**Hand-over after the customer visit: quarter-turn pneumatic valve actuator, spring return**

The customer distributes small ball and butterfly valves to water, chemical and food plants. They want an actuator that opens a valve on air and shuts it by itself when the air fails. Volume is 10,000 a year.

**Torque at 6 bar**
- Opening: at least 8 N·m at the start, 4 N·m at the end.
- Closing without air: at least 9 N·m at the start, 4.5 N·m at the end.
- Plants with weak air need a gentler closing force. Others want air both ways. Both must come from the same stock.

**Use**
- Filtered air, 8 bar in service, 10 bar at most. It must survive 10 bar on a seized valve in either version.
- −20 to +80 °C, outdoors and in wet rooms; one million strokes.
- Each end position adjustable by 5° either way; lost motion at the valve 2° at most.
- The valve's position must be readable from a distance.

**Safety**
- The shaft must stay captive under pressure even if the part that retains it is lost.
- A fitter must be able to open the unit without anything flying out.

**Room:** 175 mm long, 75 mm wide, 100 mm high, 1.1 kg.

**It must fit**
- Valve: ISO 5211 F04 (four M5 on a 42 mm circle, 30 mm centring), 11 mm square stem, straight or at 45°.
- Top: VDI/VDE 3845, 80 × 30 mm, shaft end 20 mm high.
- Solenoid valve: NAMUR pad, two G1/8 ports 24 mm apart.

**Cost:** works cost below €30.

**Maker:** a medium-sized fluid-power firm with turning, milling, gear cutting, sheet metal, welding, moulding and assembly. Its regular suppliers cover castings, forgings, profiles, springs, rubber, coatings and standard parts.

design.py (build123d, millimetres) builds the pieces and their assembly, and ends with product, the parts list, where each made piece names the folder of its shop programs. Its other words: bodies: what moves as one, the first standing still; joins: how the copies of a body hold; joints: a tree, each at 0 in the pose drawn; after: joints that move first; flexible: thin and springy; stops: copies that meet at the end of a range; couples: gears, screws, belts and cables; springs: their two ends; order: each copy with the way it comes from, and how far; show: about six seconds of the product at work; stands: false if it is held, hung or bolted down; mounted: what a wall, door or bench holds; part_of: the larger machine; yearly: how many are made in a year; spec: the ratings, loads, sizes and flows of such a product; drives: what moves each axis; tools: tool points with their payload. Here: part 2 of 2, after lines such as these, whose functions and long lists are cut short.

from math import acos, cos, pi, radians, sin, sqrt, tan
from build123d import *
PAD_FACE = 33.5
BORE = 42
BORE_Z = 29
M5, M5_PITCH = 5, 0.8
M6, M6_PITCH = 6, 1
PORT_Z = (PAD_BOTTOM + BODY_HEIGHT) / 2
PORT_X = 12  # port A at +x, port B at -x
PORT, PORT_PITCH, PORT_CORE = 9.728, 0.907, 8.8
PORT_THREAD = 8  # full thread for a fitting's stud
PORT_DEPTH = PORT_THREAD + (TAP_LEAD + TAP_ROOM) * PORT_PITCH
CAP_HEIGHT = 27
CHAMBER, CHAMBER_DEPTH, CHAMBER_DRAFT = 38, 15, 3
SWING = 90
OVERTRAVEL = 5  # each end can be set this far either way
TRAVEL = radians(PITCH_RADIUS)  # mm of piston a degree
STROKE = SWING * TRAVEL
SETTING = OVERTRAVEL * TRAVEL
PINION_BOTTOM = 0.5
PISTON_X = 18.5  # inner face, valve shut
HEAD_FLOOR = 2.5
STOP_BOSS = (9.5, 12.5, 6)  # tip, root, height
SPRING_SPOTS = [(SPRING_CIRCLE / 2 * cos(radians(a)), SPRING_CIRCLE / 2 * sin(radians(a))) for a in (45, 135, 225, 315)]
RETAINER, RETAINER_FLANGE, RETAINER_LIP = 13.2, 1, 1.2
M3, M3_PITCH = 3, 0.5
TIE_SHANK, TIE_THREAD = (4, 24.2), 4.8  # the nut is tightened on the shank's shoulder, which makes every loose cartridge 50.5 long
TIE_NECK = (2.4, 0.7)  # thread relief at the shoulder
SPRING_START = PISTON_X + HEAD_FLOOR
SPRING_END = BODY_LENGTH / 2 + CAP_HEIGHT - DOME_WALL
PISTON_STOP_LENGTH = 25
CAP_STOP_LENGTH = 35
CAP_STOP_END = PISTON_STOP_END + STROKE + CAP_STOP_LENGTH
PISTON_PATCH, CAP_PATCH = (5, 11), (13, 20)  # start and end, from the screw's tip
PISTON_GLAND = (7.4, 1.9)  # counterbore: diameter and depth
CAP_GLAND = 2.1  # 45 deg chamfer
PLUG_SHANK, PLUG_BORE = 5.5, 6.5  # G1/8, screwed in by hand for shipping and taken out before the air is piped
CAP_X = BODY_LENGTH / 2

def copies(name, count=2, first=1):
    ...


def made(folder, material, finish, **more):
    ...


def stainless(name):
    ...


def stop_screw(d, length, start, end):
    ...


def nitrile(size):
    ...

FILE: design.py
def put(names, way, travel):
    return {"put": names if isinstance(names, list) else [names], "from": way, "travel": travel}


UP, DOWN = [0, 0, 1], [0, 0, -1]
ENDS = ((1, 1), (2, -1))  # copy number, and the way along x that points out of that end
CARTRIDGES = [(4 * (n - 1) + k + 1, n, way, way * y, BORE_Z + rise) for n, way in ENDS for k, (y, rise) in enumerate(SPRING_SPOTS)]
PISTON_PIECES = ("Piston", "Piston seal", "Piston guide", "Piston pad", "Key", "Piston stop seal", "Piston stop washer")
AREA = pi * BORE**2 / 4
STROKE_SECONDS = 0.15
SHUT_TURN = 360 * SETTING / M5_PITCH  # a piston's screw shifts both ends of the swing
OPEN_TURN = 360 * 2 * SETTING / M6_PITCH  # a cap's screw then sets its width, 80 to 100 deg
BACKED_OUT = {f"{name} stop {n}": turn for name, turn in (("cap", OPEN_TURN), ("piston", SHUT_TURN)) for n, _ in ENDS}


def stop_setting(name, n, way, on, pitch, turn, **first):
    """A stop screw that is turned in or out once its lock nut is slack."""
    screw, lock = f"{name.lower()} stop {n}", f"{name.lower()} lock {n}"
    thread = {"type": "screw", "at": [0, 0, BORE_Z], "axis": [way, 0, 0], "pitch": pitch}
    return [
        {"name": screw, "on": on, "moves": screw, **thread, "range": [-turn, turn], "after": {lock: turn, **first}, "holds_by": [f"{name} stop nut-{n}", f"{name} stop washer-{n}"]},
        {"name": lock, "on": screw, "moves": lock, **thread, "range": [0, turn], "holds_by": [f"{name} stop nut-{n}", f"{name} stop washer-{n}"]},
    ]


# Air: 8 bar in service, 10 bar at most, from a NAMUR 3/2 solenoid valve on the pad. Port A feeds the room between the pistons
# and opens the valve. Port B only lets the spring chambers breathe; it is fed only in the double-acting build, which has no
# cartridges, so air and springs never add. There are no electrics.
# Torque at 6 bar: 2 x 831 N on a pitch radius of 10 is 16.6 N m, of which the springs take 6.3 when shut and 11.4 when open.
# After 20 N of seal drag a piston and a tenth for greased teeth and guides, the air gives 8.9 falling to 4.4 N m (rated 8.1 to 4.1),
# and the springs shut the valve with 9.9 falling to 5.3 (rated 9.0 to 5.0).
# Bore, teeth, keys, guides, seals and gaskets get a film of synthetic PTFE grease, NLGI 2, for life.
product = {
    "name": "Quarter-turn pneumatic actuator, 42 mm bore, spring return",
    "yearly": 10000,
    "pieces": {
        "Body": made("body", "aluminium 6063-T6", "#77736a hard anodised aluminium",
                     threads=[{"male": False, "d": PORT, "pitch": PORT_PITCH, "from": [x, -PAD_FACE, PORT_Z], "to": [x, PORT_THREAD - PAD_FACE, PORT_Z]} for x in (PORT_X, -PORT_X)]),
        "End cap": made("end_cap", "aluminium A380", "#1c4690 paint", threads=[{"male": False, "d": M6, "pitch": M6_PITCH, "from": [0, 0, CHAMBER_DEPTH], "to": [0, 0, CAP_HEIGHT - CAP_GLAND]}]),
        "Piston": made("piston", "aluminium A380", "aluminium",
                       threads=[{"male": False, "d": M5, "pitch": M5_PITCH, "from": [0, 0, -STOP_BOSS[2]], "to": [0, 0, HEAD_FLOOR - PISTON_GLAND[1]]}]),
        "Pinion": made("pinion", "steel C45", "nickel"),
        "Piston guide": made("piston_guide", "acetal (POM)", "#2aa8a8 plastic", flexible=True),
        "Piston pad": made("piston_pad", "acetal (POM)", "#2aa8a8 plastic"),
        "Key": made("key", "acetal (POM)", "#2aa8a8 plastic"),
        "Lower guide": made("lower_guide", "acetal (POM)", "#2aa8a8 plastic", flexible=True),
        "Upper guide": made("upper_guide", "acetal (POM)", "#2aa8a8 plastic", flexible=True),
        "Friction washer": made("friction_washer", "acetal (POM)", "#606060 plastic"),
        "Cap gasket": made("cap_gasket", "rubber NBR", "black rubber"),
        "Spring": made("spring", "spring steel", "#2fa83a paint"),
        "Spring sleeve": made("spring_sleeve", "PA6", "#2aa8a8 plastic"),
        "Spring seat": made("spring_seat", "PA6", "#2aa8a8 plastic"),
        "Tie screw": made("tie_screw", "stainless steel 304", "stainless steel",
                          threads=[{"male": True, "d": M3, "pitch": M3_PITCH, "from": [0, 0, -TIE_NECK[1]], "to": [0, 0, -TIE_THREAD]}]),
        "Indicator core": made("indicator_core", "ABS", "#19191b plastic"),
        "Indicator wing": made("indicator_wing", "ABS", "#f0c800 plastic"),
        "Label": made("label", "PET", "#d9d47c plastic"),
        "Nameplate": made("nameplate", "aluminium 1050-H14", "aluminium"),
        "Piston seal": nitrile("38x2"),
        "Lower seal": nitrile("20x1.5"),
        "Upper seal": nitrile("10x1.5"),
        "Piston stop seal": nitrile("5x1.5"),
        "Cap stop seal": nitrile("6x1.5"),
        "Thrust washer": stainless("shim washer DIN 988 12x18x1"),
        "Circlip": {"bought": "circlip DIN 471 12x1", "material": "spring steel", "finish": "nickel", "flexible": True},
        "Cap screw": stainless("ISO4762 M5x30"),
        "Cap washer": stainless("washer ISO 7092 M5"),
        "Cap stop screw": stop_screw(M6, CAP_STOP_LENGTH, *CAP_PATCH),
        "Cap stop washer": stainless("ISO7089 M6"),
        "Cap stop nut": stainless("ISO4032 M6"),
        "Piston stop screw": stop_screw(M5, PISTON_STOP_LENGTH, *PISTON_PATCH),
        "Piston stop washer": stainless("washer ISO 7092 M5"),
        "Piston stop nut": stainless("ISO4032 M5"),
        "Tie nut": stainless("ISO10511 M3"),
        "Indicator washer": stainless("ISO7089 M6"),
        "Indicator bolt": stainless("ISO4017 M6x16 with locking patch DIN 267-28"),
        "Port plug": {"bought": "threaded protective plug G1/8", "material": "LDPE", "finish": "#e8402c plastic",
                      "threads": [{"male": True, "d": PORT, "pitch": PORT_PITCH, "from": [0, 0, 0], "to": [0, 0, -PLUG_SHANK]}]},
    },
    "bodies": {
        "housing": ["Body-1"],
        "shaft": ["Pinion-1", "Lower seal-1", "Lower guide-1", "Upper guide-1", "Upper seal-1", "Thrust washer-1", "Circlip-1",
                  "Indicator core-1", *copies("Indicator wing"), "Indicator washer-1", "Indicator bolt-1"],
        **{f"piston {n}": [f"{name}-{n}" for name in PISTON_PIECES] + copies("Spring sleeve", 4, 4 * n - 3) for n, _ in ENDS},
        **{f"{name.lower()} {body} {n}": [f"{name} stop {piece}-{n}"] for name in ("Piston", "Cap") for body, piece in (("stop", "screw"), ("lock", "nut")) for n, _ in ENDS},
    },
    "joins": [
        ["Circlip-1", "Pinion-1", "snap"],
        ["Lower guide-1", "Pinion-1", "snap"],
        ["Label-1", "Body-1", "glue"],
        ["Nameplate-1", "Body-1", "glue"],
        *[[f"Piston guide-{n}", f"Piston-{n}", "snap"] for n, _ in ENDS],
        *[[f"{name}-{n}", f"Piston-{n}", "press"] for name in ("Key", "Piston pad") for n, _ in ENDS],
    ],
    # As set, the stops end the swing at 0 and 90 deg; with all four backed out it runs from -5 to 95.
    "joints": [
        {"name": "output", "type": "hinge", "on": "housing", "moves": "shaft", "at": [0, 0, BORE_Z], "axis": UP, "range": [-OVERTRAVEL, SWING + OVERTRAVEL], "after": BACKED_OUT},
        *[{"name": f"stroke {n}", "type": "slide", "on": "housing", "moves": f"piston {n}", "at": [way * PISTON_X, 0, BORE_Z], "axis": [way, 0, 0],
           "range": [-SETTING, STROKE + SETTING], "after": BACKED_OUT} for n, way in ENDS],
        *[joint for n, way in ENDS for joint in stop_setting("Piston", n, way, f"piston {n}", M5_PITCH, SHUT_TURN, output=SWING / 2)],
        *[joint for n, way in ENDS for joint in stop_setting("Cap", n, way, "housing", M6_PITCH, OPEN_TURN)],
    ],
    "couples": [{"follows": f"stroke {n}", "drive": "output", "ratio": TRAVEL, "between": [f"Piston-{n}", "Pinion-1"]} for n, _ in ENDS],
    "stops": [
        *[{"joint": f"stroke {n}", "at": -SETTING, "between": [f"Piston stop screw-{n}", "Pinion-1"]} for n, _ in ENDS],
        *[{"joint": f"stroke {n}", "at": STROKE + SETTING, "between": [f"Piston stop screw-{n}", f"Cap stop screw-{n}"]} for n, _ in ENDS],
    ],
    "springs": [
        {"copy": f"Spring-{k}", "from": [f"piston {n}", [way * (SPRING_START + RETAINER_FLANGE), y, z]], "to": ["housing", [way * (SPRING_END - RETAINER_FLANGE), y, z]]}
        for k, n, way, y, z in CARTRIDGES
    ],
    # The air's force at 6 and 10 bar, before springs and friction
    "drives": [{"joint": f"stroke {n}", "by": ["Body-1", f"Piston-{n}"], "rated": round(0.6 * AREA), "peak": round(1.0 * AREA), "speed": round(STROKE / STROKE_SECONDS)} for n, _ in ENDS],
    "order": [
        {"put": ["Body-1"]},
        {"group": "pinion", "steps": [
            {"put": ["Pinion-1"]},
            put("Lower guide-1", DOWN, 15), put("Lower seal-1", DOWN, 15), put("Upper guide-1", UP, 35), put("Upper seal-1", UP, 30)]},
        put("@pinion", DOWN, 80),
        put("Friction washer-1", UP, 25), put("Thrust washer-1", UP, 25), put("Circlip-1", UP, 25),
        # A fixture clocks the pinion by its flats while both racks are pushed up to it, and then turns it to draw them home;
        *[step for n, way in ENDS for step in (
            {"group": f"piston {n}", "steps": [
                {"put": [f"Piston-{n}"]},
                put(f"Piston seal-{n}", [way, 0, 0], 20), put(f"Piston guide-{n}", [way, 0, 0], 15),
                put(f"Piston pad-{n}", [0, -way, 0], 15), put(f"Key-{n}", [0, way, 0], 15),
                *[put(f"Piston stop {name}-{n}", [way, 0, 0], 35) for name in ("screw", "seal", "washer", "nut")]]},
            put(f"@piston {n}", [way, 0, 0], 70))],
        # One end is closed after the other, with the body standing on end so that the cartridges stand upright in the piston.
        # Each spring is squeezed in a fixture while its tie screw is tightened into the nut
        *[step for n, way in ENDS for step in (
            *[step for k in range(4 * n - 3, 4 * n + 1) for step in (
                {"group": f"cartridge {k}", "steps": [
                    {"put": [f"Spring seat-{k}"]},
                    put(f"Tie nut-{k}", [way, 0, 0], 12), put(f"Spring-{k}", [-way, 0, 0], 15),
                    put(f"Spring sleeve-{k}", [-way, 0, 0], 30), put(f"Tie screw-{k}", [-way, 0, 0], 50)]},
                put(f"@cartridge {k}", [way, 0, 0], 35))],
            {"group": f"cap {n}", "steps": [{"put": [f"End cap-{n}"]}, put(f"Cap gasket-{n}", [-way, 0, 0], 10)]},
            put(f"@cap {n}", [way, 0, 0], 30),
            put(copies("Cap washer", 4, 4 * n - 3), [way, 0, 0], 25), put(copies("Cap screw", 4, 4 * n - 3), [way, 0, 0], 40))],
        *[put(f"Cap stop {name}-{n}", [way, 0, 0], 35) for n, way in ENDS for name in ("screw", "seal", "washer", "nut")],
        put("Label-1", UP, 10), put("Nameplate-1", [0, 1, 0], 10),
        put("Indicator core-1", UP, 25), put(copies("Indicator wing"), UP, 30), put("Indicator washer-1", UP, 15), put("Indicator bolt-1", UP, 25),
        put(copies("Port plug"), [0, -1, 0], 15),
    ],
    "show": [
        {"move": {"output": SWING}, "seconds": 1.5}, {"move": {"output": 0}, "seconds": 1.5},
        {"move": {"output": SWING}, "seconds": 1.5}, {"move": {"output": 0}, "seconds": 1.5},
    ],
    "stands": False,
    "mounted": ["Body-1"],
    "part_of": "quarter-turn valve",
    "tools": [{"on": "Pinion-1", "at": [0, 0, PINION_BOTTOM], "payload_kg": 0}],  # the valve's stem takes torque only
    "spec": {
        "grams": 915,
        "size": [2 * CAP_STOP_END, None, None],
        "mates": [["Body-1", "G1/8"], ["Body-1", "PCD 42"], ["Body-1", "M5"], ["Pinion-1", "M6"]],
        "loads": [{"in": "Body-1", "bar": 10}, {"in": "End cap-1", "bar": 10}, {"joint": "output", "newton_metres": 27.7}],
        "flows": [
            {"of": "air", "bar": 8, "in": [PORT_X, PORT_DEPTH - 1.5 - PAD_FACE, PORT_Z], "out": [PORT_X, 0, BORE_Z + 15], "bore": 2.5},
            *[{"of": "air", "bar": 8, "in": [-PORT_X, PORT_DEPTH - 1.5 - PAD_FACE, PORT_Z], "out": [way * (CAP_X + 6), 0, BORE_Z + 12], "bore": 2} for _, way in ENDS],
        ],
    },
}
